Notes from my visit to the catalogue house that supplies college labs and small drone workshops. They want a 370 mm quadcopter frame (motor to motor, across the diagonal) with folding roller legs. Customers add their own motors, propellers, controllers and battery. They expect to sell 1,000 a year.

**Use**
- The craft takes off at 1.2 kg, including a 200 g camera under the nose. Each motor pulls up to 6 N. It must survive a 3 g landing.
- Legs go up and down from one receiver channel, and stay up or down without power. Students must also be able to fold them by hand.
- With the legs down, 100 mm must be free under the body.
- The feet are soft rollers, so that a leg which spreads on landing rolls instead of scuffing a lab floor.
- White lights under the arm ends show where the craft is.
- It flies in labs and outdoors in dry weather.

**Size and mass**
- Folded, without propellers and battery, it goes into a case 330 × 330 × 85 mm inside.
- The frame, with legs and their drive, weighs 350 g at most.

**What it must take**
- Motors with M3 holes on 16 and 19 mm, crosswise, and 9 inch propellers.
- Two controller boards of 36 × 36 mm on the 30.5 mm M3 pattern, 20 mm high together.
- A 3 or 4 cell pack, 35 mm wide, under a 20 mm strap. The frame's own electronics run from the same pack.

**Repair**
Students break things. An arm or a leg must be replaceable on the bench with hand tools, without soldering any of the frame's own wiring.

**Price**
They list it at about €300, so it has to leave us at €140 or less. They'd rather have a plain frame at that price than a finer one above it. How we make it, and who supplies what, is open.

**Design reasoning**

## What the landing and the case ask for

Distances u run outward along an arm from the craft's centre.

- **Landing:** 1.2 × 9.81 × 3 / 4 = 8.8 N on each foot, if all four touch together.
- **Thrust:** 6 N at u 185, half of the 370 mm diagonal.
- **Case:** 85 mm of height rules out fixed legs. The body with its electronics is 52.5 mm high, and 100 mm of free room makes 153.

## Where the legs go when folded

| Layout | Result at the brief's limits |
|---|---|
| Hinge near the motor, leg folds outward | A 110 mm leg reaches u 266, so with its rollers the plan grows to about 410 mm square. The case is 330 |
| Hinge at u 60, leg folds outward | Fits, but even upright legs put the feet only some 42 mm from the centre line |
| Hinge near the motor, leg folds inward | Fits, with a wide stance. Chosen |

The hinge sits at u 145.5, just inboard of the motor pad. The folded axle lies at u 36, where the four roller pairs meet over the belly plate with about 3.5 mm between neighbours. This fixes the leg at 109.6 mm. It swings 105°, so the lowered foot stands 32.7 mm outboard of the hinge. The craft's weight then pushes the leg further down, onto a solid stop, and not back toward folding.

## Body and arms

| Option | Why it wins or loses |
|---|---|
| X cut from one sheet | A 17 mm wide arm must be 7 mm thick to match the tube's stiffness. That adds nearly 40 g over the arms' free length, and one broken arm scraps the body |
| Moulded shell | Large moulds and hand lay-up don't suit €140 at 1,000 a year |
| Two flat plates that clamp four square tubes | Light and cheap to cut; an arm can be changed. Chosen |

The tube is 10 mm square with a 1 mm wall. Its worst place is the small window at u 89, just outside the plates: 8.8 N × 89 mm / 65 mm³ = 12 MPa, or 24 if only two feet touch, against roughly 100 for the laminate. Full thrust bends it by about 0.5 mm, taking 7 GPa for the laminate.

Price decides the material. Phenolic laminate routes easily, doesn't conduct, and costs far less than woven carbon-epoxy. Carbon is several times stiffer, and the same outlines and thicknesses suit it. Only the leg plates need it. In phenolic laminate a leg would sway sideways at about 9 N, and a landing on two feet brings 17.7. Woven carbon-epoxy, with its weave along the leg, has about 45 GPa, which raises the 9 N to 9 × 45 / 7 = 58 N.

The plates are 1.5 mm thick and 10 mm apart. Two M2 bolts at the root of each arm take about 8.8 × 91 / 40 = 20 N, or 40 N on two feet. An aluminium insert bonded in the tube backs them. A nylon insert fills the bore under the motor pad's bolts.

## Driving a leg from inside the arm

A servo at each hinge would be simple, but a 5 N knock at floor level needs 5 × 0.115 = 0.58 N m, and a small servo stalls at 0.3. One central servo for all legs would let one stuck leg hold up the other three. So each arm has its own servo between the body plates, and a push rod inside the tube.

The crank is 4.2 mm long and the leg's lever 5.3 mm. At both ends of its 190° travel the crank passes dead centre by 5° and lies on a wall of the root insert. That locks the leg without power. A 2 mm key, pressed on the rod through the window at u 89, frees it for folding by hand.

| Case | Needed | Available |
|---|---|---|
| Lift a leg of about 12 g | about 0.01 N m at the crank, before friction | 0.1 N m rated |
| Raise the standing craft | about 0.21 N m, before friction | 0.1 rated, 0.3 stall |

The servos therefore don't lift the craft off its belly. Legs move in the air or by hand.

The crank has its own 5.94 mm journal in a brass bush, so the rod's pull never reaches the servo's shaft. The rod is 1.5 mm spring-stainless strip.

## Hinge, stop and rollers

Two cheeks grip the tube's flanks, located by four stepped steel keys. The leg's two plates are pressed on an acetal bush, which turns on a 3.92 mm steel pin. Horns on the plates meet an aluminium spacer between the cheeks. The landing moment is 8.8 × 32.7 = 0.29 N m; I design for 0.35, which puts 0.35 / 0.0083 = 42 N on that spacer. Two feet alone bring 17.7 × 32.7 = 0.58 N m and 70 N; that is 35 N on each of the spacer's M2 screws, or 35 / 1.8 mm² = 19 MPa in shear, where even mild steel takes over 100.

Each foot has two foam tyres, 21 mm in diameter, on moulded hubs. They roll along their own arm only, which suits a spreading leg.

## Making the pieces

| Pieces | Material | Process | What it asks of the shape |
|---|---|---|---|
| Body, nose and cheek plates, deck, motor pads | phenolic laminate | routed | flat outlines, rounded inner corners |
| Leg plates | woven carbon-epoxy | routed | flat outlines, weave along the leg |
| Arm tubes | phenolic laminate | sawn, milled | closed slots, so both ends stay whole |
| Root inserts, rod ends | aluminium 6061-T6 | milled, anodised | rounded pockets |
| Standoffs, spacers, axles | aluminium 6061-T6 | turned; anodised, except the cheek spacers | round |
| Hinge pins, keys | stainless 303 | turned | round |
| Hinge bushes | acetal | turned | shoulders locate the plates |
| Cranks | free-cutting steel | turned, broached, milled, nickel plated | room for chips behind the spline |
| Crank bushes | brass | turned | flange |
| Push rods | stainless 301 | cut from strip | flat |
| Hub halves; collars and foot spacers | ASA; acetal | moulded | one hub shape, used 16 times |
| Tyres; battery pad | foam | cut from tube, edges ground round; die-cut | plain |
| Tip inserts; circuit boards | nylon; FR4 | sawn, drilled; etched, soldered | plain |

Servos, needle rollers, spring pins, screws, plugs and cable clips are bought.

## Power, wires and the buyer's boards

A gear board under the deck is to make 5 V at 3 A; its converter and controller aren't in the model yet. Four stalled servos take 2.4 A and the lights 0.52 A, with each LED held to about half of its 60 mA. That leaves 0.08 A for the controller, whose draw has to be added up before release. If it needs more, the lights must dim while the legs move. Each servo lead drops through the neighbouring arm's crank window. The light leads lie outside the tube on the motor's side, away from the moving rod. All end in plugs.

The deck stands 34 mm from the main plate and leaves 22 mm for the buyer's boards.

## Assembly and repair

The nose pieces and board posts go on the main plate first. Each arm, complete with servo, crank and rod, is lowered onto it. Standoffs and belly plate follow, then the legs. A leg's rod end drops through the tube's slot and straddles the rod; two spring pins go in through the key holes, and the keys and cheeks close them in. Motor pads, lights, gear board and deck come last.

To change an arm, unplug its leads and take off the belly plate. To change a leg, open the cheeks and push out the two pins.

## Check against the brief

| Target | Verdict |
|---|---|
| 370 mm diagonal | Met: 2 × 185 |
| Case 330 × 330 × 85 | Met: 293 × 293 × 73.5, with room for motors up to 50 mm high on their pads |
| 350 g | To be weighed; estimated at 300 to 325 g |
| 100 mm under the body | Met: 120 to the belly screws' heads |
| 6 N thrust | Met: about 9 MPa in the tube and 11 in the motor pad; tripled at the edges of holes, 33 of the laminate's 100 or so |
| 3 g landing | To be tested: before release the legs must come through the landing on two feet. With carbon plates a leg is estimated to sway sideways at about 58 N, against 8.8 N on four feet and 1.2 × 9.81 × 3 / 2 = 17.7 N on two |
| 200 g camera | Strength met: about 7 MPa in its plate at 3 g, or 21 at its holes, of the same 100. The buyer's tray needs longer M2 screws, and the pack must sit further back for balance |
| One receiver channel | Open: the controller still has to go onto the gear board, and its software is still to be written and tested |
| Legs hold unpowered, fold by hand | Holding is met by the over-centre crank. Folding by hand is to be tested, as the hand must also turn the servo's gears back; if they are too stiff, the servo has to change. A linkage 0.1 mm off leaves about 3 mm of play at the foot, so its pieces still need tolerances |
| Soft rolling feet | Met, but the craft can't taxi |
| Lights | Open: four white LEDs per arm are in place, but their resistors and the gear board's converter still have to be added |
| Dry use | Met; the hinges have no seals |
| Motors, 9 inch propellers | Met: slots take 16 and 19 mm crosswise; the propellers clear the deck by about 24 mm |
| Boards, 20 mm high | Met: 22, on 30.5 mm M3 holes, with 39.8 mm between the deck spacers for the 36 mm boards |
| Pack and strap | Fit met: 38 mm between the strap slots, which are 22 mm long. The gear board is to run from the pack once its converter is added; the buyer adds its supply lead |
| Repair | Met for arms and legs; needs hex keys, small spanners and a pin punch |
| €140 | Not costed: the pieces, servos and assembly have to be priced at 1,000 a year before release. Laminate, flat plates, stock tube and four equal arms serve it; the eight carbon leg plates add to the price |

The weak side is a knock that pushes a lowered foot inward. At 10 N the rod carries 10 × 115 / 3.7 = 310 N, and I expect it to yield at about 16 N. There is no overload clutch; that saves mass and parts, and costs a rod after a bad knock. This stays open: either a link that slips below 16 N at the foot goes into the drive, or the catalogue house, which has yet to be asked, agrees to spare rods.

design.py (build123d, millimetres) builds the pieces and their assembly, and ends with product, the parts list, where each made piece names the folder of its shop programs. Its other words: bodies: what moves as one, the first standing still; joins: how the copies of a body hold; joints: a tree, each at 0 in the pose drawn; stops: copies that meet at the end of a range; loops: pins that close a linkage; cables: drawn only; order: each copy with the way it comes from, and how far; show: about six seconds of the product at work; yearly: how many are made in a year; spec: the ratings, loads, sizes and flows of such a product; drives: what moves each axis; tools: tool points with their payload; tolerances: datums, sizes and fits that matter, by piece. Part 1 of 2:

FILE: design.py
"""370 mm quadcopter frame with four folding roller legs, lying on its back with the legs folded.

On each arm u runs outward, v across and w upward from the tube's centre line. The nose points to -y.
"""
import math

from build123d import *


CARBON = "phenolic laminate"
ARMS = (45, 135, 225, 315)
M2_CLEAR, M25_CLEAR, M3_CLEAR = 2.2, 2.7, 3.2
LEAD_IN, BOND = 0.3, 0.05

# Stack
PLATE = 1.5
TUBE, TUBE_WALL, TUBE_EDGE = 10, 1, 0.5
CAP_HEAD = 2
DECK_Z, DECK_GAP = 4, 34  # the battery pad lies under the deck
DECK_TOP = DECK_Z + PLATE
MAIN_Z = DECK_TOP + DECK_GAP
MID = MAIN_Z + PLATE + TUBE / 2
FACE = TUBE / 2
SKIN = FACE + PLATE
BORE_HALF = FACE - TUBE_WALL

# Body plates
WAIST = 41
ROOT_HALF = 15.3
ROOT_U = WAIST * math.sqrt(2) - ROOT_HALF
PLATE_ARM = [(ROOT_U, -ROOT_HALF, 4), (84.5, -9.8, 3), (87.5, -3, 3), (87.5, 3, 3), (84.5, 9.8, 3), (ROOT_U, ROOT_HALF, 4)]
NOSE = [(34.4, -52.6, 5), (13.5, -83, 5)]
STANDOFF_D = 3.5
INNER_POST, OUTER_POST = (43.5, 11.8), (82, 6.8)
ROOT_BOLTS, ROOT_BOLT_V = (44, 50.5), -2.4  # beside the push rod
CENTRE_HOLE, SMALL_HOLE, SMALL_PITCH = 7, 2, (9.5, 20.5)
SLOT, NOSE_SLOT = 2.5, 2
BELLY_SLOTS = [(0, 12.5, 26), (7.2, 10, 29), (14.4, 15, 24), (22.5, 10, 25)]  # y, inner x, outer x
BELLY_PINHOLE = (8.5, 26.5)
TIE_WINDOWS, TIE_WINDOW, ARM_PINHOLE_U = (56, 71.5), (4.5, 6), 63
NOSE_WINDOW = [(5, -45, 1), (19, -45, 1), (12, -57, 1), (5, -53, 1)]
NOSE_SLOTS = [(-71.5, 4.5, 11), (-78, 4.5, 11.5)]
NOSE_HOLES = (-68.5, -78)
NOSE_SCREW = (14, -78.7)

# Nose fittings
W_SCREWS = [(0, -50.5), (-14.3, -69.3), (14.3, -69.3)]
W_GAP, NOSE_SPACER_D = 1.5, 4
W_APEX, W_CROTCH = (3.8, -46, 4), (0, -50.5, 3)
W_HALF = [(9.7, -73.7, 3), (18, -73.7, 3.5), (18.3, -68.3, 3), (24.6, -59.6, 1.5), (22, -57.3, 1.5), (15.4, -64.3, 1), W_APEX]
V_HALF = [(9.7, -74.5, 3), (21, -74.5, 4.5), W_APEX]
LIP_HALF = [(8.3, -82.5, 1), (11.3, -86, 1.5), (14, -82.3, 1), (17, -79.5, 2.5), (17, -75, 2), (9.5, -73.2, 1), (9.5, -66, 2)]

# Arm
TUBE_FROM, TUBE_TO = 39, 172.5
FLANK_HOLE_U, TUBE_WINDOW_U, TUBE_WINDOW, TUBE_WINDOW_R = 131.5, 89, (2.5, 5), 1.1
ROD_SLOT = (15.4, 4.4)  # closed, under the hinge
INSERT_HIGH, TIP_INSERT_FROM = 2 * (BORE_HALF - BOND), 156
MOTOR_U, TIP_U = 185, 202.5
PAD_BOLTS = (160, 168)
PAD, PAD_FROM, PAD_HALF, PAD_DISC, TIP_R = 2, 156.5, 8.5, 14, 3.2
MOTOR_BORE = 9
MOTOR_SLOTS = [(0, 7.5, 9.7), (45, 7.5, 10), (90, 7.5, 9.7), (123, 7.5, 8.7), (180, 7.5, 9.7)]  # angle and radii; takes the M3 motor face 16 x 19
TIP_SPACER_D = 4.5

# LED board
LED_BOARD, LED_TAPER_U = 1.2, 196.5
LED_SLOTS, LED_SLOT = (177, 193.5), (7.4, 4.4)
LED_PLACES = [(184.3, 2.8), (184.3, -2.8), (193.1, 5.4), (193.1, -5.4)]
LED, LED_HIGH, LED_LEAD_PITCH = 5, 1.6, 1.7  # PLCC-6 5050
LED_WIRE_AT, LED_WIRE_HOLE = (178.5, 5.2), 1

# Hinge
HINGE_U, HINGE_W = 145.5, 12.5
SWING = 105
SPACER_U = 8
SPACER_W = FACE + STANDOFF_D / 2 + 0.1
CHEEK_SPACERS = [(-SPACER_U, SPACER_W), (SPACER_U, SPACER_W), (0, -SPACER_W)]
CHEEK_SPACER_LONG = TUBE - 0.05  # just short, so that the screws nip the cheeks on the tube's flanks
CHEEK_KEYS = [(-4.6, 1.4), (4.6, 1.4)]  # stepped pins between flank and cheek fix the hinge on the arm
KEY_HOLE, KEY_SEAT, KEY_SEAT_DEEP, KEY_HEAD, KEY_LONG, KEY_PLAY = 2.5, 3, 1, 0.85, 1.3, 0.02
CHEEK_TOP_R, CHEEK_EAR_R = 4.3, 2.2
CHEEK_WINDOW = [(0, -0.8, 1.5), (4.6, 4.8, 0.8), (3.2, 6.6, 0.8), (0, 4, 3), (-3.2, 6.6, 0.8), (-4.6, 4.8, 0.8)]
HINGE_BORE, HINGE_PIN_D = 4, 3.92
DRUM_D, SPIGOT_HOLE, SPIGOT_D, BUSH_HALF = 6.8, 5.5, 5.55, FACE - 0.1

# Rollers
TYRE_D, TYRE_LONG, TYRE_EDGE, TYRE_BORE = 21, 16.6, 1.5, 9.4
ROLLER_V, ROLLER_LONG = 15.5, 18
FLANGE_D, HUB_WALL, RECESS_D, RECESS_DEEP = 19, 1.2, 7.2, 6
BARREL_D = RECESS_D + 2 * HUB_WALL
AXLE_HOLE, AXLE_D, HUB_BORE = 4.5, 4.46, 4.7
BOSS_D, COLLAR_D = 7, 6.6
AXLE_HALF = ROLLER_V + ROLLER_LONG / 2 - RECESS_DEEP + 0.3
AXLE_THREAD = 7

# Leg, about its hinge
AXLE_U, AXLE_W = 36, SKIN + TYRE_D / 2
LEG_GAP, LEG_WIDE, LEG_ARC = 6.4, 10, 330
LEG_OUT = LEG_GAP / 2 + PLATE
LEG_SLOTS, LEG_SLOT = [(14, 43), (59, 91.5)], 3.5  # along the arc from the hinge
LEG_HOLES, FOOT_AT = (8, 51.5), 98.3
HORN_LEAN, HORN_TIP, HORN_ROOT = 12, 0.8, (-4, 5.5)
COLLAR_LONG = ROLLER_V - ROLLER_LONG / 2 + RECESS_DEEP - LEG_OUT - 0.1

# Leg drive: 8 mm wing servo, a crank in a bearing of its own, and a rod along the middle of the tube
SERVO_U = 28
LEVER, LEVER_ANGLE, OVER_CENTRE = 5.3, -27, 5
TYRE_NIP = 0.33  # degrees that the folded leg presses its tyres in as the crank passes dead centre
DOWEL_D, DOWEL_LONG, DOWEL_EYE, LOBE_R = 2, 9.8, 2.03, 2
ROD, ROD_PLAY, ROD_TOP, ROD_DEEP = 1.5, 0.1, 3.8, (2.8, 4.5)  # deep at the root and at the hinge
CRANK_EYE_R, CRANK_EYE, CRANK_PIN_D = 3, 4, 3.95
FORK_WIDE, FORK_SLOT, FORK_TOP, FORK_END, ROD_EYE_R = 4, 1.6, 4.8, 2.1, 1.8
FORK_NECK_OUT, FORK_NECK_IN = (1.3, -2.4), 3.4  # from the dowel: it passes both cheek spacers
FORK_PIN_D, FORK_PIN_WALL = 2, 0.4
WEB_R, WEB, JOURNAL_D, JOURNAL_LONG = 3.2, 2, 5.94, 5.15
CRANK_BUSH_BORE, CRANK_BUSH_D, CRANK_BUSH_SEAT, CRANK_BUSH_LONG, CRANK_FLANGE_D, CRANK_FLANGE = 6, 7.53, 7.5, 4.5, 8.2, 0.5
SPLINE_TEETH, SPLINE_D, SPLINE_ROOT, SPLINE_PLAY, SPLINE_IN, CHIP_ROOM = 25, 3.9, 3.4, 0.02, 3, 0.5  # servo spline 25T, 3.9
HORN_SEAT_D, HORN_SEAT_Z, HORN_THREAD = 4, 4.8, 4.5
SERVO_LONG, SERVO_THICK, SERVO_DEEP, SHAFT_IN, SERVO_GAP = 23.5, 8, 16.8, 4, 0.2
SERVO_MID = SHAFT_IN - SERVO_LONG / 2
LUG_PITCH, LUG_DOWN, LUG, LUG_END, LUG_THREAD = 28, 4, 1, 2, 5
PIN_TOP_V = ROD / 2 + ROD_PLAY
JOURNAL_V = -PIN_TOP_V - WEB - JOURNAL_LONG
SERVO_TOP_V = JOURNAL_V - SERVO_GAP
LUG_V = SERVO_TOP_V - LUG_DOWN
BOSS_HALF, BOSS_REACH, BOSS_RAMP, SPINE, POCKET_R = FACE - BOND, (5.5, 7), 3, 2, 3.1
TONGUE_V, TONGUE_TO, TONGUE_HOLE = -0.9, 54, 2.1
CRANK_WINDOW = [(20, -3.4, 1), (35.5, -3.4, 1), (35.5, 7.5, 1), (20, 7.5, 1)]

# Wiring
SERVO_LEAD_V, WIRE_V, WIRE_D, WIRE_EDGE, LOOP_R = -22.5, 2.5, 0.8, 0.3, 3
CLIP_SIZE, CLIP_WALL, CLIP_ROOM = 7, 0.5, 1.6
CLIPS = [(128, -FACE), (72, -SKIN)]

# Deck, which carries the buyer's battery outside and the speed and flight controllers inside
DECK_SPACER_D = 5
DECK_SIZE, STRAP_X, STRAP_SLOT = (52, 86), 20.5, (22, 3)
BATTERY_PAD, PAD_NOTCH = (36, 80), 8
STACK_PITCH = 30.5  # flight controller pattern, M3: 22 free over the deck for two boards of 36 x 36
STACK_SPACER_D, STACK_SPACER = 6, 5

# Gear board, which hangs on the main plate
GEAR_BOARD, GEAR_SIZE, BOARD_POST, POST_HIGH, POST_FLATS = 1.6, 52, (16, 4.5), 8, 4
GEAR_Z = MAIN_Z - POST_HIGH - GEAR_BOARD
PH_PITCH, PLUG_OUT, SOCKET_WALL = 2, 2, 0.7
SOCKET_KINDS = {  # side entry: place along its edge, pins, pitch, hole, pins' distance from the mouth, housing
    "Servo socket": (5.5, 3, PH_PITCH, 0.75, 6.3, (7.9, 7.6, 4.8)),  # JST PH
    "LED socket": (14, 2, PH_PITCH, 0.75, 6.3, (5.9, 7.6, 4.8)),  # JST PH
    "Receiver socket": (-4, 3, PH_PITCH, 0.75, 6.3, (7.9, 7.6, 4.8)),  # JST PH
    "Battery socket": (-13.3, 2, 2.5, 1, 9.2, (7.4, 11.5, 6.1)),  # JST XH
}
SOCKETS = [("Battery socket", 0), ("Receiver socket", 0), *[(name, arm - ARMS[0]) for name in ("Servo socket", "LED socket") for arm in ARMS]]  # turned from the rear edge


def polar(radius, angle, centre=(0, 0)):
    return (centre[0] + radius * math.cos(math.radians(angle)), centre[1] + radius * math.sin(math.radians(angle)))


def bearing(start, end):
    return math.degrees(math.atan2(end[1] - start[1], end[0] - start[0]))


def turned(point, angle):
    return (*polar(math.hypot(*point[:2]), bearing((0, 0), point) + angle), *point[2:])


def both_sides(half):
    return [*half, *[(-x, y, r) for x, y, r in reversed(half)]]


# The leg's centre line is an arc from the hinge to the axle.
AXLE = (AXLE_U - HINGE_U, AXLE_W - HINGE_W)
LEG_LONG = math.hypot(*AXLE)
LEG_CENTRE = polar(LEG_ARC, bearing((0, 0), AXLE) + math.degrees(math.acos(LEG_LONG / 2 / LEG_ARC)))
LEG_RUN = 2 * LEG_ARC * math.asin(LEG_LONG / 2 / LEG_ARC)


def on_leg(run):
    return polar(LEG_ARC, bearing(LEG_CENTRE, (0, 0)) + math.degrees(run / LEG_ARC), LEG_CENTRE)


# At both ends the crank passes its dead centre by OVER_CENTRE and lies on a stop, so a leg stays up or down without power,
# and its place doesn't depend on the servo's angle. A 2 mm key, pressed on the rod through the tube's window, frees it for folding by hand.
SHAFT = (SERVO_U, 0)
DOWEL = polar(LEVER, LEVER_ANGLE, (HINGE_U, HINGE_W))
DOWEL_DOWN = polar(LEVER, LEVER_ANGLE - SWING, (HINGE_U, HINGE_W))
CRANK = (math.dist(SHAFT, DOWEL) - math.dist(SHAFT, DOWEL_DOWN)) / (1 + math.cos(math.radians(OVER_CENTRE)))
CRANK_ANGLE = bearing(SHAFT, DOWEL) + OVER_CENTRE
CRANK_ANGLE_DOWN = bearing(SHAFT, DOWEL_DOWN) - 180 - OVER_CENTRE
CRANK_PIN = polar(CRANK, CRANK_ANGLE, SHAFT)
CRANK_SWING = round(CRANK_ANGLE - CRANK_ANGLE_DOWN, 1)
FORK_PINS = [(HINGE_U + u, w) for u, w in CHEEK_KEYS]  # pressed in through the keys' holes

POSTS = [(u, side * v) for u, v in (INNER_POST, OUTER_POST) for side in (1, -1)]
ROOT_HOLES = [(u, ROOT_BOLT_V) for u in ROOT_BOLTS]
DECK_POSTS = [(sx * abs(turned(INNER_POST, 45)[0]), sy * abs(turned(INNER_POST, 45)[1])) for sx in (1, -1) for sy in (1, -1)]
STACK_HOLES = [(sx * STACK_PITCH / 2, sy * STACK_PITCH / 2) for sx in (1, -1) for sy in (1, -1)]
BOARD_HOLES = [turned(BOARD_POST, arm) for arm in ARMS]
LUG_HOLES = [SERVO_MID + side * LUG_PITCH / 2 for side in (-1, 1)]
HEEL_U, BOSS_BACK = SERVO_U + LUG_HOLES[0] - LUG_END, -JOURNAL_V - CRANK_FLANGE
SERVO_BAY = [SERVO_U + SERVO_MID + side * (SERVO_LONG / 2 + SERVO_GAP) for side in (-1, 1)]


def on_all_arms(points):
    return [turned(point, arm) for arm in ARMS for point in points]


def socket_pins(name, angle):
    """Where a socket's pins stand on the gear board, from pin 1."""
    x, pins, pitch, _, back, _ = SOCKET_KINDS[name]
    return [turned((x + ((pins - 1) / 2 - n) * pitch, GEAR_SIZE / 2 - back), angle) for n in range(pins)]


def outline(corners):
    """A sketch through corners (x, y, radius)."""
    points = [c[:2] for c in corners]
    area = sum(a[0] * b[1] - b[0] * a[1] for a, b in zip(points, points[1:] + points[:1]))
    with BuildSketch() as sketch:
        Polygon(*(points if area > 0 else points[::-1]), align=None)
        for x, y, radius in corners:
            if radius:
                fillet(sketch.vertices().sort_by_distance((x, y, 0))[0], radius)
    return sketch.sketch


def belt(circles):
    """A sketch stretched anticlockwise round circles (x, y, radius)."""
    pairs = list(zip(circles, circles[1:] + circles[:1]))
    normals = [bearing(a, b) - math.degrees(math.acos((a[2] - b[2]) / math.dist(a[:2], b[:2]))) for a, b in pairs]
    with BuildSketch() as sketch:
        with BuildLine():
            for (a, b), leave, arrive in zip(pairs, normals, normals[1:] + normals[:1]):
                Line(polar(a[2], leave, a), polar(b[2], leave, b))
                CenterArc(b[:2], b[2], leave, (arrive - leave) % 360)
        make_face()
    return sketch.sketch


def make_belly_plate():
    with BuildPart() as plate:
        extrude(outline(on_all_arms(PLATE_ARM)), PLATE)
        with BuildSketch():
            for y, inner, outer in BELLY_SLOTS:
                with GridLocations(inner + outer, 2 * y, 2, 2 if y else 1):
                    SlotOverall(outer - inner, SLOT)
            for u in TIE_WINDOWS:
                with PolarLocations(u, len(ARMS), ARMS[0]):
                    RectangleRounded(*TIE_WINDOW, 1)
            Circle(CENTRE_HOLE / 2)
            with GridLocations(*SMALL_PITCH, 2, 2):
                Circle(SMALL_HOLE / 2)
            with GridLocations(2 * BELLY_PINHOLE[0], 2 * BELLY_PINHOLE[1], 2, 2):
                Circle(SMALL_HOLE / 2)
            with PolarLocations(ARM_PINHOLE_U, len(ARMS), ARMS[0]):
                Circle(SMALL_HOLE / 2)
            with Locations(*on_all_arms(POSTS + ROOT_HOLES)):
                Circle(M2_CLEAR / 2)
        extrude(amount=PLATE, mode=Mode.SUBTRACT)
    return plate.part


def make_main_plate():
    rim = on_all_arms(PLATE_ARM)
    nose_at = 3 * len(PLATE_ARM)
    rim[nose_at - 1 : nose_at + 1] = [*[(-x, y, r) for x, y, r in NOSE], *NOSE[::-1]]
    crank_windows = [outline([turned(c, arm) for c in CRANK_WINDOW]) for arm in ARMS]
    nose_windows = [outline([(side * x, y, r) for x, y, r in NOSE_WINDOW]) for side in (1, -1)]
    with BuildPart() as plate:
        extrude(outline(rim), PLATE)
        with BuildSketch():  # for the cranks and the servos' leads, with broken edges
            add(crank_windows)
        extrude(amount=PLATE, mode=Mode.SUBTRACT)
        chamfer(plate.faces().sort_by(Axis.Z)[-1].inner_wires().edges(), WIRE_EDGE)
        with BuildSketch():
            add(nose_windows)
            for y, inner, outer in NOSE_SLOTS:
                with Locations(*[(side * (inner + outer) / 2, y) for side in (1, -1)]):
                    SlotOverall(outer - inner, NOSE_SLOT)
            with Locations(*[(0, y) for y in NOSE_HOLES]):
                Circle(SMALL_HOLE / 2)
            with Locations(*on_all_arms(POSTS + ROOT_HOLES), *BOARD_HOLES, *W_SCREWS, *[(side * NOSE_SCREW[0], NOSE_SCREW[1]) for side in (1, -1)]):
                Circle(M2_CLEAR / 2)
        extrude(amount=PLATE, mode=Mode.SUBTRACT)
    return plate.part


def make_deck():
    with BuildPart() as deck:
        with BuildSketch():
            RectangleRounded(*DECK_SIZE, 4)
            with GridLocations(2 * STRAP_X, 0, 2, 1):  # a 20 mm strap comes up on both sides of the pack, and returns between the stack's screws
                SlotOverall(*STRAP_SLOT, rotation=90, mode=Mode.SUBTRACT)
            with Locations(*DECK_POSTS):
                Circle(M2_CLEAR / 2, mode=Mode.SUBTRACT)
            with Locations(*STACK_HOLES):
                Circle(M3_CLEAR / 2, mode=Mode.SUBTRACT)
        extrude(amount=PLATE)
    return deck.part


def battery_pad_corners():
    (wide, long), inner = BATTERY_PAD, (STACK_PITCH - PAD_NOTCH) / 2
    notch = [(wide / 2, -PAD_NOTCH / 2, 1), (inner, -PAD_NOTCH / 2, 3), (inner, PAD_NOTCH / 2, 3), (wide / 2, PAD_NOTCH / 2, 1)]
    return both_sides([(wide / 2, -long / 2, 3), *[(x, y + end * STACK_PITCH / 2, r) for end in (-1, 1) for x, y, r in notch], (wide / 2, long / 2, 3)])


def make_battery_pad():  # self-adhesive firm EVA foam; it stands 2 over every screw head
    with BuildPart() as pad:
        extrude(outline(battery_pad_corners()), DECK_Z)
    return pad.part


def make_nose_plate(half):
    with BuildPart() as plate:
        extrude(outline([W_CROTCH, *both_sides(half)]), PLATE)
        with Locations(*W_SCREWS):
            Hole(M2_CLEAR / 2)
    return plate.part


def make_w_plate():
    return make_nose_plate(W_HALF)


def make_v_plate():
    return make_nose_plate(V_HALF)


def make_nose_lip():
    with BuildPart() as lip:
        extrude(outline(both_sides(LIP_HALF)), PLATE)
        with Locations(*[(side * NOSE_SCREW[0], NOSE_SCREW[1]) for side in (1, -1)]):
            Hole(M2_CLEAR / 2)
    return lip.part


def make_arm_tube():
    with BuildPart() as tube:
        with BuildSketch(Plane.YZ.offset(TUBE_FROM)):
            RectangleRounded(TUBE, TUBE, TUBE_EDGE)
            Rectangle(2 * BORE_HALF, 2 * BORE_HALF, mode=Mode.SUBTRACT)
        extrude(amount=TUBE_TO - TUBE_FROM)
        with Locations(*ROOT_HOLES):
            Hole(M2_CLEAR / 2)
        with Locations(*[(u, 0) for u in PAD_BOLTS]):
            Hole(M3_CLEAR / 2)
        with Locations(Plane.XZ * Pos(FLANK_HOLE_U, 0)):
            Hole(SMALL_HOLE / 2)
        with Locations(*[Plane.XZ * Pos(*at) for at in FORK_PINS]):  # reamed for the cheek keys
            Hole(KEY_HOLE / 2)
        with BuildSketch(Plane.XY.offset(FACE)):
            with Locations((HINGE_U, 0)):
                RectangleRounded(*ROD_SLOT, TUBE_WINDOW_R)
            with Locations((TUBE_WINDOW_U, 0)):
                RectangleRounded(*TUBE_WINDOW, TUBE_WINDOW_R)
        extrude(amount=-TUBE_WALL, mode=Mode.SUBTRACT)
    return tube.part


def root_rim():
    half, boss_from, boss_to = INSERT_HIGH / 2, SERVO_U - BOSS_REACH[0], SERVO_U + BOSS_REACH[1]
    edge = [(HEEL_U, half, 1), (boss_from - BOSS_RAMP, half, 4), (boss_from, BOSS_HALF, 0), (boss_to, BOSS_HALF, 0), (boss_to + BOSS_RAMP, half, 4), (TONGUE_TO, half, 1)]
    return outline([*edge, *[(u, -w, r) for u, w, r in reversed(edge)]])


def crank_pocket():
    """Its one straight wall stops the crank's web at both ends of the swing."""
    lean = (CRANK_ANGLE + CRANK_ANGLE_DOWN) / 2 + 90
    stop, reach = WEB_R + CRANK * math.sin(math.radians(CRANK_ANGLE - lean)), CRANK + WEB_R + 0.4
    return Pos(*SHAFT) * Rot(0, 0, lean) * outline([(-TUBE, stop, 0), (-TUBE, -TUBE, 0), (reach, -TUBE, 0), (reach, stop, POCKET_R)])


def make_root_insert():
    """Carries the crank's bearing, its two stops and the servo; x is u, y is w, z is -v.
    Its tongue is bonded and bolted in the tube, and the rod's pull presses its shoulder on the tube's end."""
    front, back = -TONGUE_V, -LUG_V
    with BuildPart() as insert:
        extrude(Plane.XY.offset(front) * root_rim(), back - front)
        extrude(Plane.XY.offset(front) * crank_pocket(), BOSS_BACK - CRANK_BUSH_LONG - front, mode=Mode.SUBTRACT)
        for u_from, u_to, z_from, z_to in (
            (HEEL_U, SERVO_U - BOSS_REACH[0], front, BOSS_BACK - SPINE),
            (*SERVO_BAY, BOSS_BACK, back),
            (TUBE_FROM, TONGUE_TO, INSERT_HIGH / 2, back),
        ):
            with Locations((u_from, 0, z_from)):
                Box(u_to - u_from, TUBE, z_to - z_from, align=(Align.MIN, Align.CENTER, Align.MIN), mode=Mode.SUBTRACT)
        with Locations((*SHAFT, BOSS_BACK)):
            CounterSinkHole(CRANK_BUSH_SEAT / 2, CRANK_BUSH_SEAT / 2 + 0.2, counter_sink_angle=90)
        with Locations(*[(SERVO_U + x, 0, back) for x in LUG_HOLES]):  # M2
            Hole(2 / 2, LUG_THREAD)
            Hole(1.6 / 2)
        with Locations(*[Plane.XZ * Pos(u, -v) for u, v in ROOT_HOLES]):
            Hole(TONGUE_HOLE / 2)
    return insert.part


def make_tip_insert():  # bonded flush with the tube's end; it fills the bore, so that the bolts can't crush it
    with BuildPart() as insert:
        with BuildSketch(Plane.YZ.offset(TIP_INSERT_FROM)):
            RectangleRounded(INSERT_HIGH, INSERT_HIGH, 0.5)
        extrude(amount=TUBE_TO - TIP_INSERT_FROM)
        with Locations(*[(u, 0, INSERT_HIGH / 2) for u in PAD_BOLTS]):
            CounterSinkHole(M3_CLEAR / 2, M3_CLEAR / 2 + LEAD_IN, counter_sink_angle=90)
    return insert.part


def make_motor_pad():
    head = belt([(0, 0, PAD_DISC), (TIP_U - MOTOR_U, 0, TIP_R)])
    shank_from, neck = PAD_FROM - MOTOR_U, -math.sqrt(PAD_DISC**2 - PAD_HALF**2)
    with BuildPart() as pad:
        with BuildSketch() as sketch:
            add(head)
            Rectangle(-shank_from, 2 * PAD_HALF, align=(Align.MAX, Align.CENTER))
            fillet(sketch.vertices().filter_by_position(Axis.X, neck - 0.1, neck + 0.1), 10)
            fillet(sketch.vertices().group_by(Axis.X)[0], 1.5)
            Circle(MOTOR_BORE / 2, mode=Mode.SUBTRACT)
            for angle, inner, outer in MOTOR_SLOTS:
                for way in {angle % 360, -angle % 360}:
                    SlotCenterPoint(polar((inner + outer) / 2, way), polar(outer, way), M3_CLEAR, mode=Mode.SUBTRACT)
        extrude(amount=PAD)
        with Locations(*[(u - MOTOR_U, 0) for u in PAD_BOLTS]):
            Hole(M3_CLEAR / 2)
        with Locations((TIP_U - MOTOR_U, 0)):
            Hole(M25_CLEAR / 2)
    return pad.part


def make_led_board():
    taper, tip = (LED_TAPER_U - MOTOR_U, PAD_HALF - 2, 2), (TIP_U - MOTOR_U, 0, TIP_R)
    heel = (PAD_FROM - MOTOR_U + 2, PAD_HALF - 2, 2)
    shape = belt([(heel[0], -heel[1], 2), (taper[0] - 1, -taper[1], 2), tip, (taper[0] - 1, taper[1], 2), heel])
    with BuildPart() as board:
        with BuildSketch():
            add(shape)
            with Locations(*[(u - MOTOR_U, 0) for u in LED_SLOTS]):  # a key reaches two of the motor's screws through these
                SlotOverall(*LED_SLOT, mode=Mode.SUBTRACT)
        extrude(amount=LED_BOARD)
        with Locations(*[(u - MOTOR_U, 0) for u in PAD_BOLTS]):
            Hole(M3_CLEAR / 2)
        with Locations((TIP_U - MOTOR_U, 0)):
            Hole(M25_CLEAR / 2)
        with Locations(*[(LED_WIRE_AT[0] - MOTOR_U, side * LED_WIRE_AT[1]) for side in (1, -1)]):
            Hole(LED_WIRE_HOLE / 2)
    return board.part


def make_cheek():
    inner, outer, lower = [(u, w, CHEEK_EAR_R) for u, w in CHEEK_SPACERS]
    with BuildPart() as cheek:
        extrude(belt([lower, outer, (0, HINGE_W, CHEEK_TOP_R), inner]), PLATE)
        extrude(outline(CHEEK_WINDOW), PLATE, mode=Mode.SUBTRACT)
        with Locations(*CHEEK_SPACERS):
            Hole((M2_CLEAR - 0.1) / 2)
        with Locations((0, HINGE_W)):
            Hole((M25_CLEAR - 0.1) / 2)
        with Locations(*[(u, w, PLATE) for u, w in CHEEK_KEYS]):  # on the inner face
            Hole(KEY_SEAT / 2, KEY_SEAT_DEEP)
    return cheek.part


def make_cheek_key():  # its head is captive between the tube's flank and the cheek, and stays off the seat's floor
    with BuildPart() as key:
        with BuildSketch():
            Circle((KEY_HOLE - KEY_PLAY) / 2)
        extrude(amount=KEY_LONG)
        chamfer(key.edges().sort_by(Axis.Z)[-1], LEAD_IN)
        with BuildSketch():
            Circle((KEY_SEAT - KEY_PLAY) / 2)
        extrude(amount=-KEY_HEAD)
    return key.part


def make_leg_plate():
    stop = turned((SPACER_U, SPACER_W - HINGE_W), SWING)  # the outer spacer, as the lowered leg meets it
    touch = polar(-STANDOFF_D / 2, HORN_LEAN, stop)
    tip = polar(-HORN_TIP, HORN_LEAN, polar(0.8, HORN_LEAN + 90, touch))
    foot = polar(-HORN_TIP, HORN_LEAN, polar(-7, HORN_LEAN + 90, touch))
    horn = belt([(*foot, HORN_TIP), (*tip, HORN_TIP), (HORN_ROOT[0], HORN_ROOT[1] - 2 * HORN_TIP, HORN_TIP)])
    lobe = belt([(0, 0, LEG_WIDE / 2 - 0.5), (*polar(LEVER, LEVER_ANGLE), LOBE_R)])
    arcs = [Edge.make_three_point_arc(on_leg(a), on_leg((a + b) / 2), on_leg(b)) for a, b in [(0, LEG_RUN), *LEG_SLOTS]]
    with BuildPart() as plate:
        with BuildSketch():
            SlotArc(arcs[0], LEG_WIDE)
            add([horn, lobe])
            for arc in arcs[1:]:
                SlotArc(arc, LEG_SLOT, mode=Mode.SUBTRACT)
        extrude(amount=PLATE)
        for points, diameter in (([(0, 0)], SPIGOT_HOLE), ([AXLE], AXLE_HOLE), ([on_leg(FOOT_AT)], M2_CLEAR), (map(on_leg, LEG_HOLES), SMALL_HOLE)):
            with Locations(*points):
                Hole(diameter / 2)
        with Locations(polar(LEVER, LEVER_ANGLE)):  # reamed for the dowel, which the cheeks keep in
            Hole(DOWEL_D / 2)
    return plate.part


def make_sleeve(outside, bore, long, lead_in=False):
    with BuildPart() as sleeve:
        with BuildSketch():
            Circle(outside / 2)
        extrude(amount=long)
        chamfer(sleeve.edges().filter_by(GeomType.CIRCLE), 0.2)
        Hole(bore / 2)
        if lead_in:
            chamfer(sleeve.edges().filter_by(GeomType.CIRCLE).group_by(SortBy.RADIUS)[0], LEAD_IN)
    return sleeve.part


def make_standoff():
    return make_sleeve(STANDOFF_D, 2, TUBE)


def make_cheek_spacer():
    return make_sleeve(STANDOFF_D, 2, CHEEK_SPACER_LONG)


def make_tip_spacer():
    return make_sleeve(TIP_SPACER_D, 2.5, TUBE)


def make_deck_spacer():
    return make_sleeve(DECK_SPACER_D, M2_CLEAR, DECK_GAP)


def make_nose_spacer():
    return make_sleeve(NOSE_SPACER_D, M2_CLEAR, W_GAP)


def make_hinge_pin():
    return make_sleeve(HINGE_PIN_D, 2.5, TUBE)


def make_foot_spacer():
    return make_sleeve(DRUM_D, M2_CLEAR, LEG_GAP, lead_in=True)


def make_collar():
    return make_sleeve(COLLAR_D, AXLE_HOLE + 0.1, COLLAR_LONG, lead_in=True)


def make_hinge_bush():
    """Both leg plates are pressed on against the drum; its ends take the thrust on the cheeks."""
    with BuildPart() as bush:
        with BuildSketch():
            Circle(SPIGOT_D / 2)
        extrude(amount=BUSH_HALF, both=True)
        chamfer(bush.edges().filter_by(GeomType.CIRCLE), 0.2)
        Cylinder(DRUM_D / 2, LEG_GAP)
        Hole(HINGE_BORE / 2)
        chamfer(bush.edges().filter_by(GeomType.CIRCLE).group_by(SortBy.RADIUS)[0], LEAD_IN)
    return bush.part


def make_axle():
    with BuildPart() as axle:
        with BuildSketch():
            Circle(AXLE_D / 2)
        extrude(amount=AXLE_HALF, both=True)
        chamfer(axle.edges().filter_by(GeomType.CIRCLE), 0.3)
        Cylinder(BOSS_D / 2, LEG_GAP)
        for way in (1, -1):  # M3
            with Locations(Plane((0, 0, way * AXLE_HALF), z_dir=(0, 0, way))):
                Hole(1.5, AXLE_THREAD)
                Hole(1.25, AXLE_THREAD + 2)
    return axle.part


def make_hub_half():
    """Two of these meet at z = 0 inside a tyre."""
    top, floor, lean = ROLLER_LONG / 2, ROLLER_LONG / 2 - RECESS_DEEP, math.tan(math.radians(1))
    neck = HUB_BORE / 2 + HUB_WALL
    section = outline([
        (HUB_BORE / 2, 0, 0.3), (neck, 0, 0), (neck + lean * (floor - HUB_WALL), floor - HUB_WALL, 0.3),
        (BARREL_D / 2 - lean * RECESS_DEEP, floor - HUB_WALL, 0.6), (BARREL_D / 2, top - HUB_WALL, 0.3),
        (FLANGE_D / 2, top - HUB_WALL, 0), (FLANGE_D / 2 - lean * HUB_WALL, top, 0.8), (RECESS_D / 2, top, 0.6),
        (RECESS_D / 2 - lean * RECESS_DEEP, floor, 0), (HUB_BORE / 2, floor, 0)])
    with BuildPart() as hub:
        revolve(Plane.XZ * section, Axis.Z)
    return hub.part


def make_tyre():
    """The hubs' flanges sink 0.5 into its ends."""
    with BuildPart() as tyre:
        with BuildSketch():
            Circle(TYRE_D / 2)
        extrude(amount=TYRE_LONG / 2, both=True)
        fillet(tyre.edges().filter_by(GeomType.CIRCLE), TYRE_EDGE)
        Hole(TYRE_BORE / 2)
    return tyre.part


def make_push_rod():
    """Full-hard strip. On the locked leg 0.35 N m pulls it with 95 N; 10 N at the rollers with 310 N, at about 600 MPa.
    It springs 0.1 mm under 100 N, which takes up the linkage's tolerance as the crank goes over centre."""
    end = FORK_PINS[1][0] + FORK_END
    bar = outline([
        (*polar(CRANK_EYE_R - 0.05, -60, CRANK_PIN), 0), (TUBE_FROM + 1, ROD_TOP - ROD_DEEP[0], 6), (FORK_PINS[0][0], ROD_TOP - ROD_DEEP[1], 0),
        (end, ROD_TOP - ROD_DEEP[1], 1), (end, ROD_TOP, 1), (TUBE_FROM - 3, ROD_TOP, 0), (*polar(CRANK_EYE_R - 0.05, 90, CRANK_PIN), 0)])
    with BuildPart() as rod:
        with BuildSketch():
            add(bar)
            with Locations(CRANK_PIN):
                Circle(CRANK_EYE_R)
        extrude(amount=ROD)
        with Locations(CRANK_PIN):
            Hole(CRANK_EYE / 2)
        with Locations(*FORK_PINS):
            Hole(FORK_PIN_D / 2)
    return rod.part


def make_rod_end():
    """Hangs on the leg's dowel, drops through the tube's closed slot, and straddles the rod."""
    (du, dw), low = DOWEL, ROD_TOP - ROD_DEEP[1]
    inner, outer = FORK_PINS[0][0] - FORK_END, FORK_PINS[1][0] + FORK_END
    out_u, out_w = FORK_NECK_OUT
    body = outline([
        (inner, low, 1), (outer, low, 1), (outer, FORK_TOP - 1, 1), (du + out_u, FORK_TOP + 1, 2), (du + out_u, dw + out_w, 2), (*polar(ROD_EYE_R - 0.05, -10, DOWEL), 0),
        (*polar(ROD_EYE_R - 0.05, 165, DOWEL), 0), (du - FORK_NECK_IN, FORK_TOP, 2), (inner, FORK_TOP, 1)])
    with BuildPart() as fork:
        with BuildSketch():
            add(body)
            with Locations(DOWEL):
                Circle(ROD_EYE_R)
        extrude(amount=FORK_WIDE)
        with Locations((HINGE_U, ROD_TOP + BOND, FORK_WIDE / 2)):
            Box(ROD_SLOT[0], TUBE, FORK_SLOT, align=(Align.CENTER, Align.MAX, Align.CENTER), mode=Mode.SUBTRACT)
        for points, diameter in (([DOWEL], DOWEL_EYE), (FORK_PINS, FORK_PIN_D)):
            with Locations(*[(*at, FORK_WIDE) for at in points]):
                CounterSinkHole(diameter / 2, diameter / 2 + 0.2, counter_sink_angle=90)
    return fork.part


def make_crank_bush():
    with BuildPart() as bush:
        with BuildSketch():
            Circle(CRANK_BUSH_D / 2)
        extrude(amount=CRANK_BUSH_LONG)
        chamfer(bush.edges().sort_by(Axis.Z)[-1], 0.2)
        with BuildSketch():
            Circle(CRANK_FLANGE_D / 2)
        extrude(amount=-CRANK_FLANGE)
        with Locations((0, 0, CRANK_BUSH_LONG)):
            CounterSinkHole(CRANK_BUSH_BORE / 2, CRANK_BUSH_BORE / 2 + 0.15, counter_sink_angle=90)
    return bush.part


def spline_corners(grow=0):
    return [polar((SPLINE_ROOT if n % 2 else SPLINE_D) / 2 + grow, 180 * n / SPLINE_TEETH) for n in range(2 * SPLINE_TEETH)]


def make_servo_crank():
    """Its journal carries the rod's pull into the root insert; the servo's spline, inside it, gives only torque."""
    web_top = JOURNAL_LONG + WEB
    with BuildPart() as crank:
        with BuildSketch():
            Circle(JOURNAL_D / 2)
        extrude(amount=JOURNAL_LONG)
        chamfer(crank.edges().sort_by(Axis.Z)[0], LEAD_IN)
        with BuildSketch(Plane.XY.offset(JOURNAL_LONG)):
            SlotCenterPoint((CRANK / 2, 0), (CRANK, 0), 2 * WEB_R)
        extrude(amount=WEB)
        with BuildSketch(Plane.XY.offset(web_top)):
            with Locations((CRANK, 0)):
                Circle(CRANK_PIN_D / 2)
        extrude(amount=2 * PIN_TOP_V)
        with BuildSketch():
            Polygon(*spline_corners(SPLINE_PLAY), align=None)
        extrude(amount=SPLINE_IN, mode=Mode.SUBTRACT)
        Cylinder(SPLINE_ROOT / 2, SPLINE_IN + CHIP_ROOM, align=(Align.CENTER, Align.CENTER, Align.MIN), mode=Mode.SUBTRACT)
        with Locations((0, 0, web_top)):
            CounterBoreHole(M2_CLEAR / 2, HORN_SEAT_D / 2, web_top - HORN_SEAT_Z)
        with Locations((CRANK, 0, web_top + 2 * PIN_TOP_V)):  # M2.5
            Hole(2.5 / 2, WEB + 2 * PIN_TOP_V)
    return crank.part


def make_board_post():
    with BuildPart() as post:
        with BuildSketch():
            RegularPolygon(POST_FLATS / 2, 6, major_radius=False)
        extrude(amount=POST_HIGH)
        Hole(2 / 2)
    return post.part


def make_gear_board():
    with BuildPart() as board:
        with BuildSketch():
            RectangleRounded(GEAR_SIZE, GEAR_SIZE, 3)
        extrude(amount=GEAR_BOARD)
        with Locations(*BOARD_HOLES):
            Hole(M2_CLEAR / 2)
        for name, angle in SOCKETS:
            with Locations(*socket_pins(name, angle)):
                Hole(SOCKET_KINDS[name][3] / 2)
    return board.part


def make_servo_case():
    """The shaft stands along z on the origin, the case lies below."""
    with BuildPart() as case:
        with BuildSketch():
            with Locations((SERVO_MID, 0)):
                RectangleRounded(SERVO_LONG, SERVO_THICK, 1.2)
        extrude(amount=-SERVO_DEEP)
        with BuildSketch(Plane.XY.offset(-LUG_DOWN)):
            with Locations((SERVO_MID, 0)):
                RectangleRounded(LUG_PITCH + 2 * LUG_END, SERVO_THICK - 2, 2)
            with Locations(*[(x, 0) for x in LUG_HOLES]):
                Circle(M2_CLEAR / 2, mode=Mode.SUBTRACT)
        extrude(amount=-LUG)
        Hole(2, 4)
    return case.part


def make_servo_shaft():
    top = SERVO_GAP + SPLINE_IN
    with BuildPart() as shaft:
        Cylinder(1.97, 3.9, align=(Align.CENTER, Align.CENTER, Align.MAX))
        with BuildSketch():
            Polygon(*spline_corners(), align=None)
        extrude(amount=top)
        with Locations((0, 0, top)):
            Hole(2 / 2, HORN_THREAD)
    return shaft.part


def make_socket(name):  # its mouth looks along +y, with a keyway in the roof
    _, pins, pitch, _, back, (wide, deep, high) = SOCKET_KINDS[name]
    with BuildPart() as socket:
        Box(wide, deep, high, align=(Align.CENTER, Align.MAX, Align.MIN))
        with BuildSketch(Plane.XZ):
            with Locations((0, high / 2)):
                Rectangle(wide - 2 * SOCKET_WALL, high - 2 * SOCKET_WALL)
            with Locations((0, high)):
                Rectangle(pitch, 2)
        extrude(amount=0.65 * deep, mode=Mode.SUBTRACT)
        with BuildSketch(Plane.XY * Pos(0, -back)):
            with GridLocations(pitch, 0, pins, 1):
                Rectangle(0.5, 0.5)
        extrude(amount=-3.4)
    return socket.part


def make_led():
    with BuildPart() as led:
        Box(LED, LED, LED_HIGH, align=(Align.CENTER, Align.CENTER, Align.MIN))
        with BuildSketch():
            with GridLocations(0, LED_LEAD_PITCH, 1, 3):
                Rectangle(LED + 0.4, 1)
        extrude(amount=LED_HIGH / 2)
        with Locations((0, 0, LED_HIGH)):
            Hole(0.4 * LED, 0.1)
    return led.part


def make_plug(name):  # JST PH, keyed by its rib, and 0.04 tight across its width
    _, _, pitch, _, _, (wide, deep, high) = SOCKET_KINDS[name]
    with BuildPart() as plug:
        with BuildSketch(Plane.XZ):
            with Locations((0, high / 2)):
                Rectangle(wide - 2 * SOCKET_WALL + 0.04, high - 2 * SOCKET_WALL)
            with Locations((0, high - SOCKET_WALL)):
                Rectangle(pitch - 0.1, SOCKET_WALL)
        extrude(amount=0.6 * deep)
        with Locations((0, 0, high / 2)):
            Box(wide, PLUG_OUT, high - 0.4, align=(Align.CENTER, Align.MIN, Align.CENTER))
    return plug.part


def make_cable_clip():  # self-adhesive, open on one side; it takes the LED pair and the buyer's three motor leads of 1.6
    with BuildPart() as clip:
        with BuildSketch(Plane.YZ):
            Rectangle(CLIP_SIZE, CLIP_ROOM + 2 * CLIP_WALL, align=(Align.CENTER, Align.MIN))
            with Locations((0, CLIP_WALL)):
                Rectangle(CLIP_SIZE - 2 * CLIP_WALL, CLIP_ROOM, align=(Align.CENTER, Align.MIN), mode=Mode.SUBTRACT)
            with Locations((0, CLIP_WALL)):
                Rectangle(CLIP_SIZE, CLIP_WALL, align=(Align.MIN, Align.MIN), mode=Mode.SUBTRACT)
        extrude(amount=CLIP_SIZE / 2, both=True)
    return clip.part


def make_button_screw(d, long):
    head, high, key = {2: (3.5, 1.3, 1.3), 2.5: (4.7, 1.4, 1.5), 3: (5.7, 1.65, 2)}[d]
    with BuildPart() as screw:
        with BuildSketch(Plane.XZ):
            with BuildLine():
                Polyline((0.4 * d, high), (0, high), (0, -long), (0.4 * d, -long), (d / 2, 0.1 * d - long), (d / 2, 0), (head / 2, 0), (head / 2, 0.25))
                RadiusArc((head / 2, 0.25), (0.4 * d, high), -0.55 * head)
            make_face()
        revolve(axis=Axis.Z)
        with BuildSketch(Plane.XY.offset(high)):
            RegularPolygon(key / 2, 6, major_radius=False)
        extrude(amount=-0.65 * high, mode=Mode.SUBTRACT)
    return screw.part


def make_cap_screw(long):
    with BuildPart() as screw:
        Cylinder(1.9, CAP_HEAD, align=(Align.CENTER, Align.CENTER, Align.MIN))
        Cylinder(1, long, align=(Align.CENTER, Align.CENTER, Align.MAX))
        with BuildSketch(Plane.XY.offset(CAP_HEAD)):
            RegularPolygon(0.75, 6, major_radius=False)
        extrude(amount=-1.1, mode=Mode.SUBTRACT)
    return screw.part


def make_nut(d, lock=False):
    flats, high, crown = {2: (4, 1.6, 0.6), 3: (5.5, 2.4, 1.6)}[d]
    with BuildPart() as nut:
        with BuildSketch():
            RegularPolygon(flats / 2, 6, major_radius=False, rotation=30)
        extrude(amount=high)
        if lock:
            with BuildSketch(Plane.XY.offset(high)):
                Circle(0.47 * flats)
            extrude(amount=crown)
            fillet(nut.edges().group_by(Axis.Z)[-1], 0.4)
        Hole(d / 2)
    return nut.part


def make_dowel():
    with BuildPart() as dowel:
        Cylinder(DOWEL_D / 2, DOWEL_LONG, align=(Align.CENTER, Align.CENTER, Align.MIN))
        chamfer(dowel.edges().filter_by(GeomType.CIRCLE), 0.2)
    return dowel.part


def make_spring_pin():  # 2.3 across before it is pressed in
    with BuildPart() as pin:
        with BuildSketch():
            Circle(FORK_PIN_D / 2 + 0.02)
        extrude(amount=FORK_WIDE)
        chamfer(pin.edges().filter_by(GeomType.CIRCLE), 0.2)
        Hole(FORK_PIN_D / 2 - FORK_PIN_WALL)
        Box(0.2, FORK_PIN_D, FORK_WIDE, align=(Align.CENTER, Align.MIN, Align.MIN), mode=Mode.SUBTRACT)
    return pin.part


# Where each copy stands: (piece, role, arm, place)
layout = []


def fit(piece, place, role="", arm=None):
    layout.append((piece, role, arm, place))


def places(piece):
    return [place for name, _, _, place in layout if name == piece]


def copies(piece, role=None, arm=None):
    rows = [row for row in layout if row[0] == piece]
    return [f"{piece}-{n}" for n, row in enumerate(rows, 1) if role in (None, row[1]) and arm in (None, row[2])]


def upright(x, y, z, way=1):
    return Pos(x, y, z) * Rot(0 if way > 0 else 180, 0, 0)


def across(at, v, way=-1):
    """At (u, w) on an arm, with the piece's z pointing along way * v."""
    return Pos(at[0], v, at[1]) * Rot(-90 * way, 0, 0)


HINGE, ROLLER_AT = (HINGE_U, HINGE_W), (AXLE_U, AXLE_W)
FOOT = (HINGE_U + on_leg(FOOT_AT)[0], HINGE_W + on_leg(FOOT_AT)[1])
SIDES = {1: "left", -1: "right"}
HEAD_SIDE = {45: -1, 135: 1, 225: 1, 315: -1}  # the foot screws' heads look toward the nose
MAIN_TOP = MAIN_Z + PLATE

for arm in ARMS:
    on = Pos(0, 0, MID) * Rot(0, 0, arm)
    fit("Arm tube", on, arm=arm)
    fit("Root insert", on * across((0, 0), 0), arm=arm)
    fit("Tip insert", on, arm=arm)
    for u, v in POSTS:
        fit("Standoff", on * Pos(u, v, -FACE), arm=arm)
        fit("Screw M2x5", on * upright(u, v, SKIN), "belly", arm)
        if min(math.dist(turned((u, v), arm), post) for post in DECK_POSTS) > 1:
            fit("Screw M2x5", on * upright(u, v, -SKIN, -1), "main", arm)
    for u, v in ROOT_HOLES:
        fit("Screw M2x16", on * upright(u, v, SKIN), arm=arm)
        fit("Locknut M2", on * upright(u, v, -SKIN, -1), "root", arm)
    for u, w in CLIPS:
        fit("Cable clip", on * upright(u, 0, w, -1), arm=arm)

    fit("Motor pad", on * Pos(MOTOR_U, 0, -FACE - PAD), arm=arm)
    fit("LED board", on * Pos(MOTOR_U, 0, FACE), arm=arm)
    for u, v in LED_PLACES:
        fit("LED", on * Pos(u, v, FACE + LED_BOARD), arm=arm)
    fit("Tip spacer", on * Pos(TIP_U, 0, -FACE), arm=arm)
    fit("Tip screw", on * upright(TIP_U, 0, FACE + LED_BOARD), arm=arm)
    fit("Screw M2.5x6", on * upright(TIP_U, 0, -FACE - PAD, -1), "pad", arm)
    for u in PAD_BOLTS:
        fit("Screw M3x18", on * upright(u, 0, FACE + LED_BOARD), arm=arm)
        fit("Locknut M3", on * upright(u, 0, -FACE - PAD, -1), "pad", arm)

    fit("Servo", on * across(SHAFT, SERVO_TOP_V, 1), arm=arm)
    fit("Servo shaft", on * across(SHAFT, SERVO_TOP_V, 1) * Rot(0, 0, -CRANK_ANGLE), arm=arm)
    for x in LUG_HOLES:
        fit("Screw M2x5", on * across((SERVO_U + x, 0), LUG_V - LUG), "servo", arm)
    fit("Crank bush", on * across(SHAFT, JOURNAL_V + CRANK_FLANGE, 1), arm=arm)
    fit("Servo crank", on * across(SHAFT, JOURNAL_V, 1) * Rot(0, 0, -CRANK_ANGLE), arm=arm)
    fit("Screw M2x5", on * across(SHAFT, JOURNAL_V + HORN_SEAT_Z, 1), "crank", arm)
    fit("Screw M2.5x3", on * across(CRANK_PIN, PIN_TOP_V, 1), arm=arm)
    fit("Push rod", on * across((0, 0), ROD / 2), arm=arm)
    fit("Rod end", on * across((0, 0), FORK_WIDE / 2), arm=arm)
    for at in FORK_PINS:
        fit("Fork pin", on * across(at, FORK_WIDE / 2), arm=arm)

    fit("Hinge pin", on * across(HINGE, FACE), arm=arm)
    fit("Hinge bush", on * across(HINGE, 0, 1), arm=arm)
    fit("Dowel", on * across(DOWEL, DOWEL_LONG / 2), arm=arm)
    fit("Axle", on * across(ROLLER_AT, 0), arm=arm)
    fit("Foot spacer", on * across(FOOT, LEG_GAP / 2), arm=arm)
    fit("Screw M2x12", on * across(FOOT, HEAD_SIDE[arm] * LEG_OUT, HEAD_SIDE[arm]), arm=arm)
    fit("Locknut M2", on * across(FOOT, -HEAD_SIDE[arm] * LEG_OUT, -HEAD_SIDE[arm]), "foot", arm)
    for u, w in CHEEK_SPACERS:
        fit("Cheek spacer", on * across((HINGE_U + u, w), CHEEK_SPACER_LONG / 2), arm=arm)
    for way, side in SIDES.items():
        fit("Cheek", on * Pos(HINGE_U, 0) * Rot(0, 0, 90 - 90 * way) * across((0, 0), SKIN), side, arm)
        for at in FORK_PINS:
            fit("Cheek key", on * across(at, way * FACE, -way), side, arm)
        for u, w in CHEEK_SPACERS:
            fit("Screw M2x5", on * across((HINGE_U + u, w), way * SKIN, way), side, arm)
        fit("Screw M2.5x6", on * across(HINGE, way * SKIN, way), f"{side} hinge", arm)
        fit("Leg plate", on * across(HINGE, way * (LEG_GAP + PLATE) / 2 + PLATE / 2), side, arm)
        fit("Collar", on * across(ROLLER_AT, way * LEG_OUT, way), side, arm)
        fit("Tyre", on * across(ROLLER_AT, way * ROLLER_V), side, arm)
        for half in SIDES:
            fit("Hub half", on * across(ROLLER_AT, way * ROLLER_V, half), side, arm)
        fit("Screw M3x6", on * across(ROLLER_AT, way * AXLE_HALF, way), f"{side} axle", arm)

for x, y in W_SCREWS:
    fit("Nose spacer", Pos(x, y, MAIN_TOP + PLATE))
    fit("Screw M2x8", Pos(x, y, MAIN_TOP + 2 * PLATE + W_GAP))
    fit("Nut M2", upright(x, y, MAIN_Z, -1), "W plate")
for way in SIDES:
    fit("Screw M2x5", Pos(way * NOSE_SCREW[0], NOSE_SCREW[1], MAIN_TOP), "lip")
    fit("Nut M2", upright(way * NOSE_SCREW[0], NOSE_SCREW[1], MAIN_Z - PLATE, -1), "lip")
for x, y in DECK_POSTS:
    fit("Deck spacer", Pos(x, y, DECK_TOP))
    fit("Screw M2x40", upright(x, y, DECK_Z, -1))
for x, y in STACK_HOLES:  # the speed controller goes between the spacers, the flight controller under the nuts
    fit("Screw M3x20", upright(x, y, DECK_Z, -1))
    fit("Stack spacer", Pos(x, y, DECK_TOP), "first")
    fit("Stack spacer", Pos(x, y, DECK_TOP + STACK_SPACER), "second")
    fit("Locknut M3", Pos(x, y, DECK_TOP + 2 * STACK_SPACER), "stack")
for x, y in BOARD_HOLES:
    fit("Board post", Pos(x, y, MAIN_Z - POST_HIGH))
    fit("Screw M2x5", Pos(x, y, MAIN_TOP), "post")
    fit("Screw M2x5", upright(x, y, GEAR_Z, -1), "board")

PLUGS = {"Servo socket": "Servo plug", "LED socket": "LED plug"}
for name, angle in SOCKETS:
    mouth = Rot(0, 0, angle) * Pos(SOCKET_KINDS[name][0], GEAR_SIZE / 2, GEAR_Z + GEAR_BOARD)
    fit(name, mouth)
    if name in PLUGS:
        fit(PLUGS[name], mouth, arm=angle + ARMS[0])


def every(piece, shape):
    return [place * shape for place in places(piece)]


if __name__ == "__main__":
    assembly = Compound(children=[
        Pos(0, 0, MAIN_Z) * make_main_plate(),  # Main plate-1
        Pos(0, 0, MID + FACE) * make_belly_plate(),  # Belly plate-1
        Pos(0, 0, DECK_Z) * make_deck(),  # Deck-1
        Pos(0, 0, 0) * make_battery_pad(),  # Battery pad-1
        Pos(0, 0, MAIN_TOP) * make_v_plate(),  # V plate-1
        Pos(0, 0, MAIN_TOP + PLATE + W_GAP) * make_w_plate(),  # W plate-1
        Pos(0, 0, MAIN_Z - PLATE) * make_nose_lip(),  # Nose lip-1
        Pos(0, 0, GEAR_Z) * make_gear_board(),  # Gear board-1
        *every("Arm tube", make_arm_tube()),  # Arm tube
        *every("Root insert", make_root_insert()),  # Root insert
        *every("Tip insert", make_tip_insert()),  # Tip insert
        *every("Motor pad", make_motor_pad()),  # Motor pad
        *every("LED board", make_led_board()),  # LED board
        *every("LED", make_led()),  # LED
        *every("Standoff", make_standoff()),  # Standoff
        *every("Cheek spacer", make_cheek_spacer()),  # Cheek spacer
        *every("Tip spacer", make_tip_spacer()),  # Tip spacer
        *every("Deck spacer", make_deck_spacer()),  # Deck spacer
        *every("Nose spacer", make_nose_spacer()),  # Nose spacer
        *every("Cheek", make_cheek()),  # Cheek
        *every("Cheek key", make_cheek_key()),  # Cheek key
        *every("Hinge pin", make_hinge_pin()),  # Hinge pin
        *every("Hinge bush", make_hinge_bush()),  # Hinge bush
        *every("Leg plate", make_leg_plate()),  # Leg plate
        *every("Foot spacer", make_foot_spacer()),  # Foot spacer
        *every("Axle", make_axle()),  # Axle
        *every("Collar", make_collar()),  # Collar
        *every("Hub half", make_hub_half()),  # Hub half
        *every("Tyre", make_tyre()),  # Tyre
        *every("Servo", make_servo_case()),  # Servo
        *every("Servo crank", make_servo_crank()),  # Servo crank
        *every("Servo shaft", make_servo_shaft()),  # Servo shaft
        *every("Crank bush", make_crank_bush()),  # Crank bush
        *every("Push rod", make_push_rod()),  # Push rod
        *every("Rod end", make_rod_end()),  # Rod end
        *every("Fork pin", make_spring_pin()),  # Fork pin
        *every("Dowel", make_dowel()),  # Dowel
        *every("Board post", make_board_post()),  # Board post
        *every("Stack spacer", make_sleeve(STACK_SPACER_D, M3_CLEAR, STACK_SPACER)),  # Stack spacer
        *every("Battery socket", make_socket("Battery socket")),  # Battery socket
        *every("Receiver socket", make_socket("Receiver socket")),  # Receiver socket
        *every("Servo socket", make_socket("Servo socket")),  # Servo socket
        *every("Servo plug", make_plug("Servo socket")),  # Servo plug
        *every("LED socket", make_socket("LED socket")),  # LED socket
        *every("LED plug", make_plug("LED socket")),  # LED plug
        *every("Cable clip", make_cable_clip()),  # Cable clip
        *every("Screw M2x5", make_button_screw(2, 5)),  # Screw M2x5
        *every("Screw M2x8", make_button_screw(2, 8)),  # Screw M2x8
        *every("Screw M2x12", make_button_screw(2, 12)),  # Screw M2x12
        *every("Screw M2x16", make_button_screw(2, 16)),  # Screw M2x16
        *every("Screw M2x40", make_cap_screw(40)),  # Screw M2x40
        *every("Screw M2.5x3", make_button_screw(2.5, 3)),  # Screw M2.5x3
        *every("Screw M2.5x6", make_button_screw(2.5, 6)),  # Screw M2.5x6
        *every("Screw M3x6", make_button_screw(3, 6)),  # Screw M3x6
        *every("Tip screw", make_button_screw(2.5, 6)),  # Tip screw
        *every("Screw M3x18", make_button_screw(3, 18)),  # Screw M3x18
        *every("Screw M3x20", make_button_screw(3, 20)),  # Screw M3x20
        *every("Nut M2", make_nut(2)),  # Nut M2
        *every("Locknut M2", make_nut(2, True)),  # Locknut M2
        *every("Locknut M3", make_nut(3, True)),  # Locknut M3
    ])


def point(arm, u, v, w):
    return [*turned((u, v), arm), MID + w]


def heading(arm, u, v, w):
    return [*turned((u, v), arm), w]


def at_edge(angle, x, out, z, way):
    """A point of a lead by the gear board's edge that is turned by angle from the rear one."""
    return ["frame", [*turned((x, GEAR_SIZE / 2 + out), angle), z], [*turned(way, angle), 0]]


def thread_m2(start, end, male=False):
    return {"male": male, "d": 2, "pitch": 0.4, "from": start, "to": end}


def made(folder, material, finish):
    return {"folder": folder, "material": material, "finish": finish}


def button_m2(long, finish="blackened steel"):
    return {"bought": f"button head socket screw M2x{long}", "material": "steel", "finish": finish,
            "grams": round(0.06 + 0.02 * long, 2), "threads": [thread_m2([0, 0, 0], [0, 0, -long], True)]}


def slide(names, way, travel):
    return {"put": names, "from": list(way), "travel": travel}


UP, DOWN = (0, 0, 1), (0, 0, -1)
bodies, joints, loops, stops, drives, joins, cables = {"frame": []}, [], [], [], [], [], []
arm_steps, leg_steps, light_steps, plug_steps = [], [], [], []
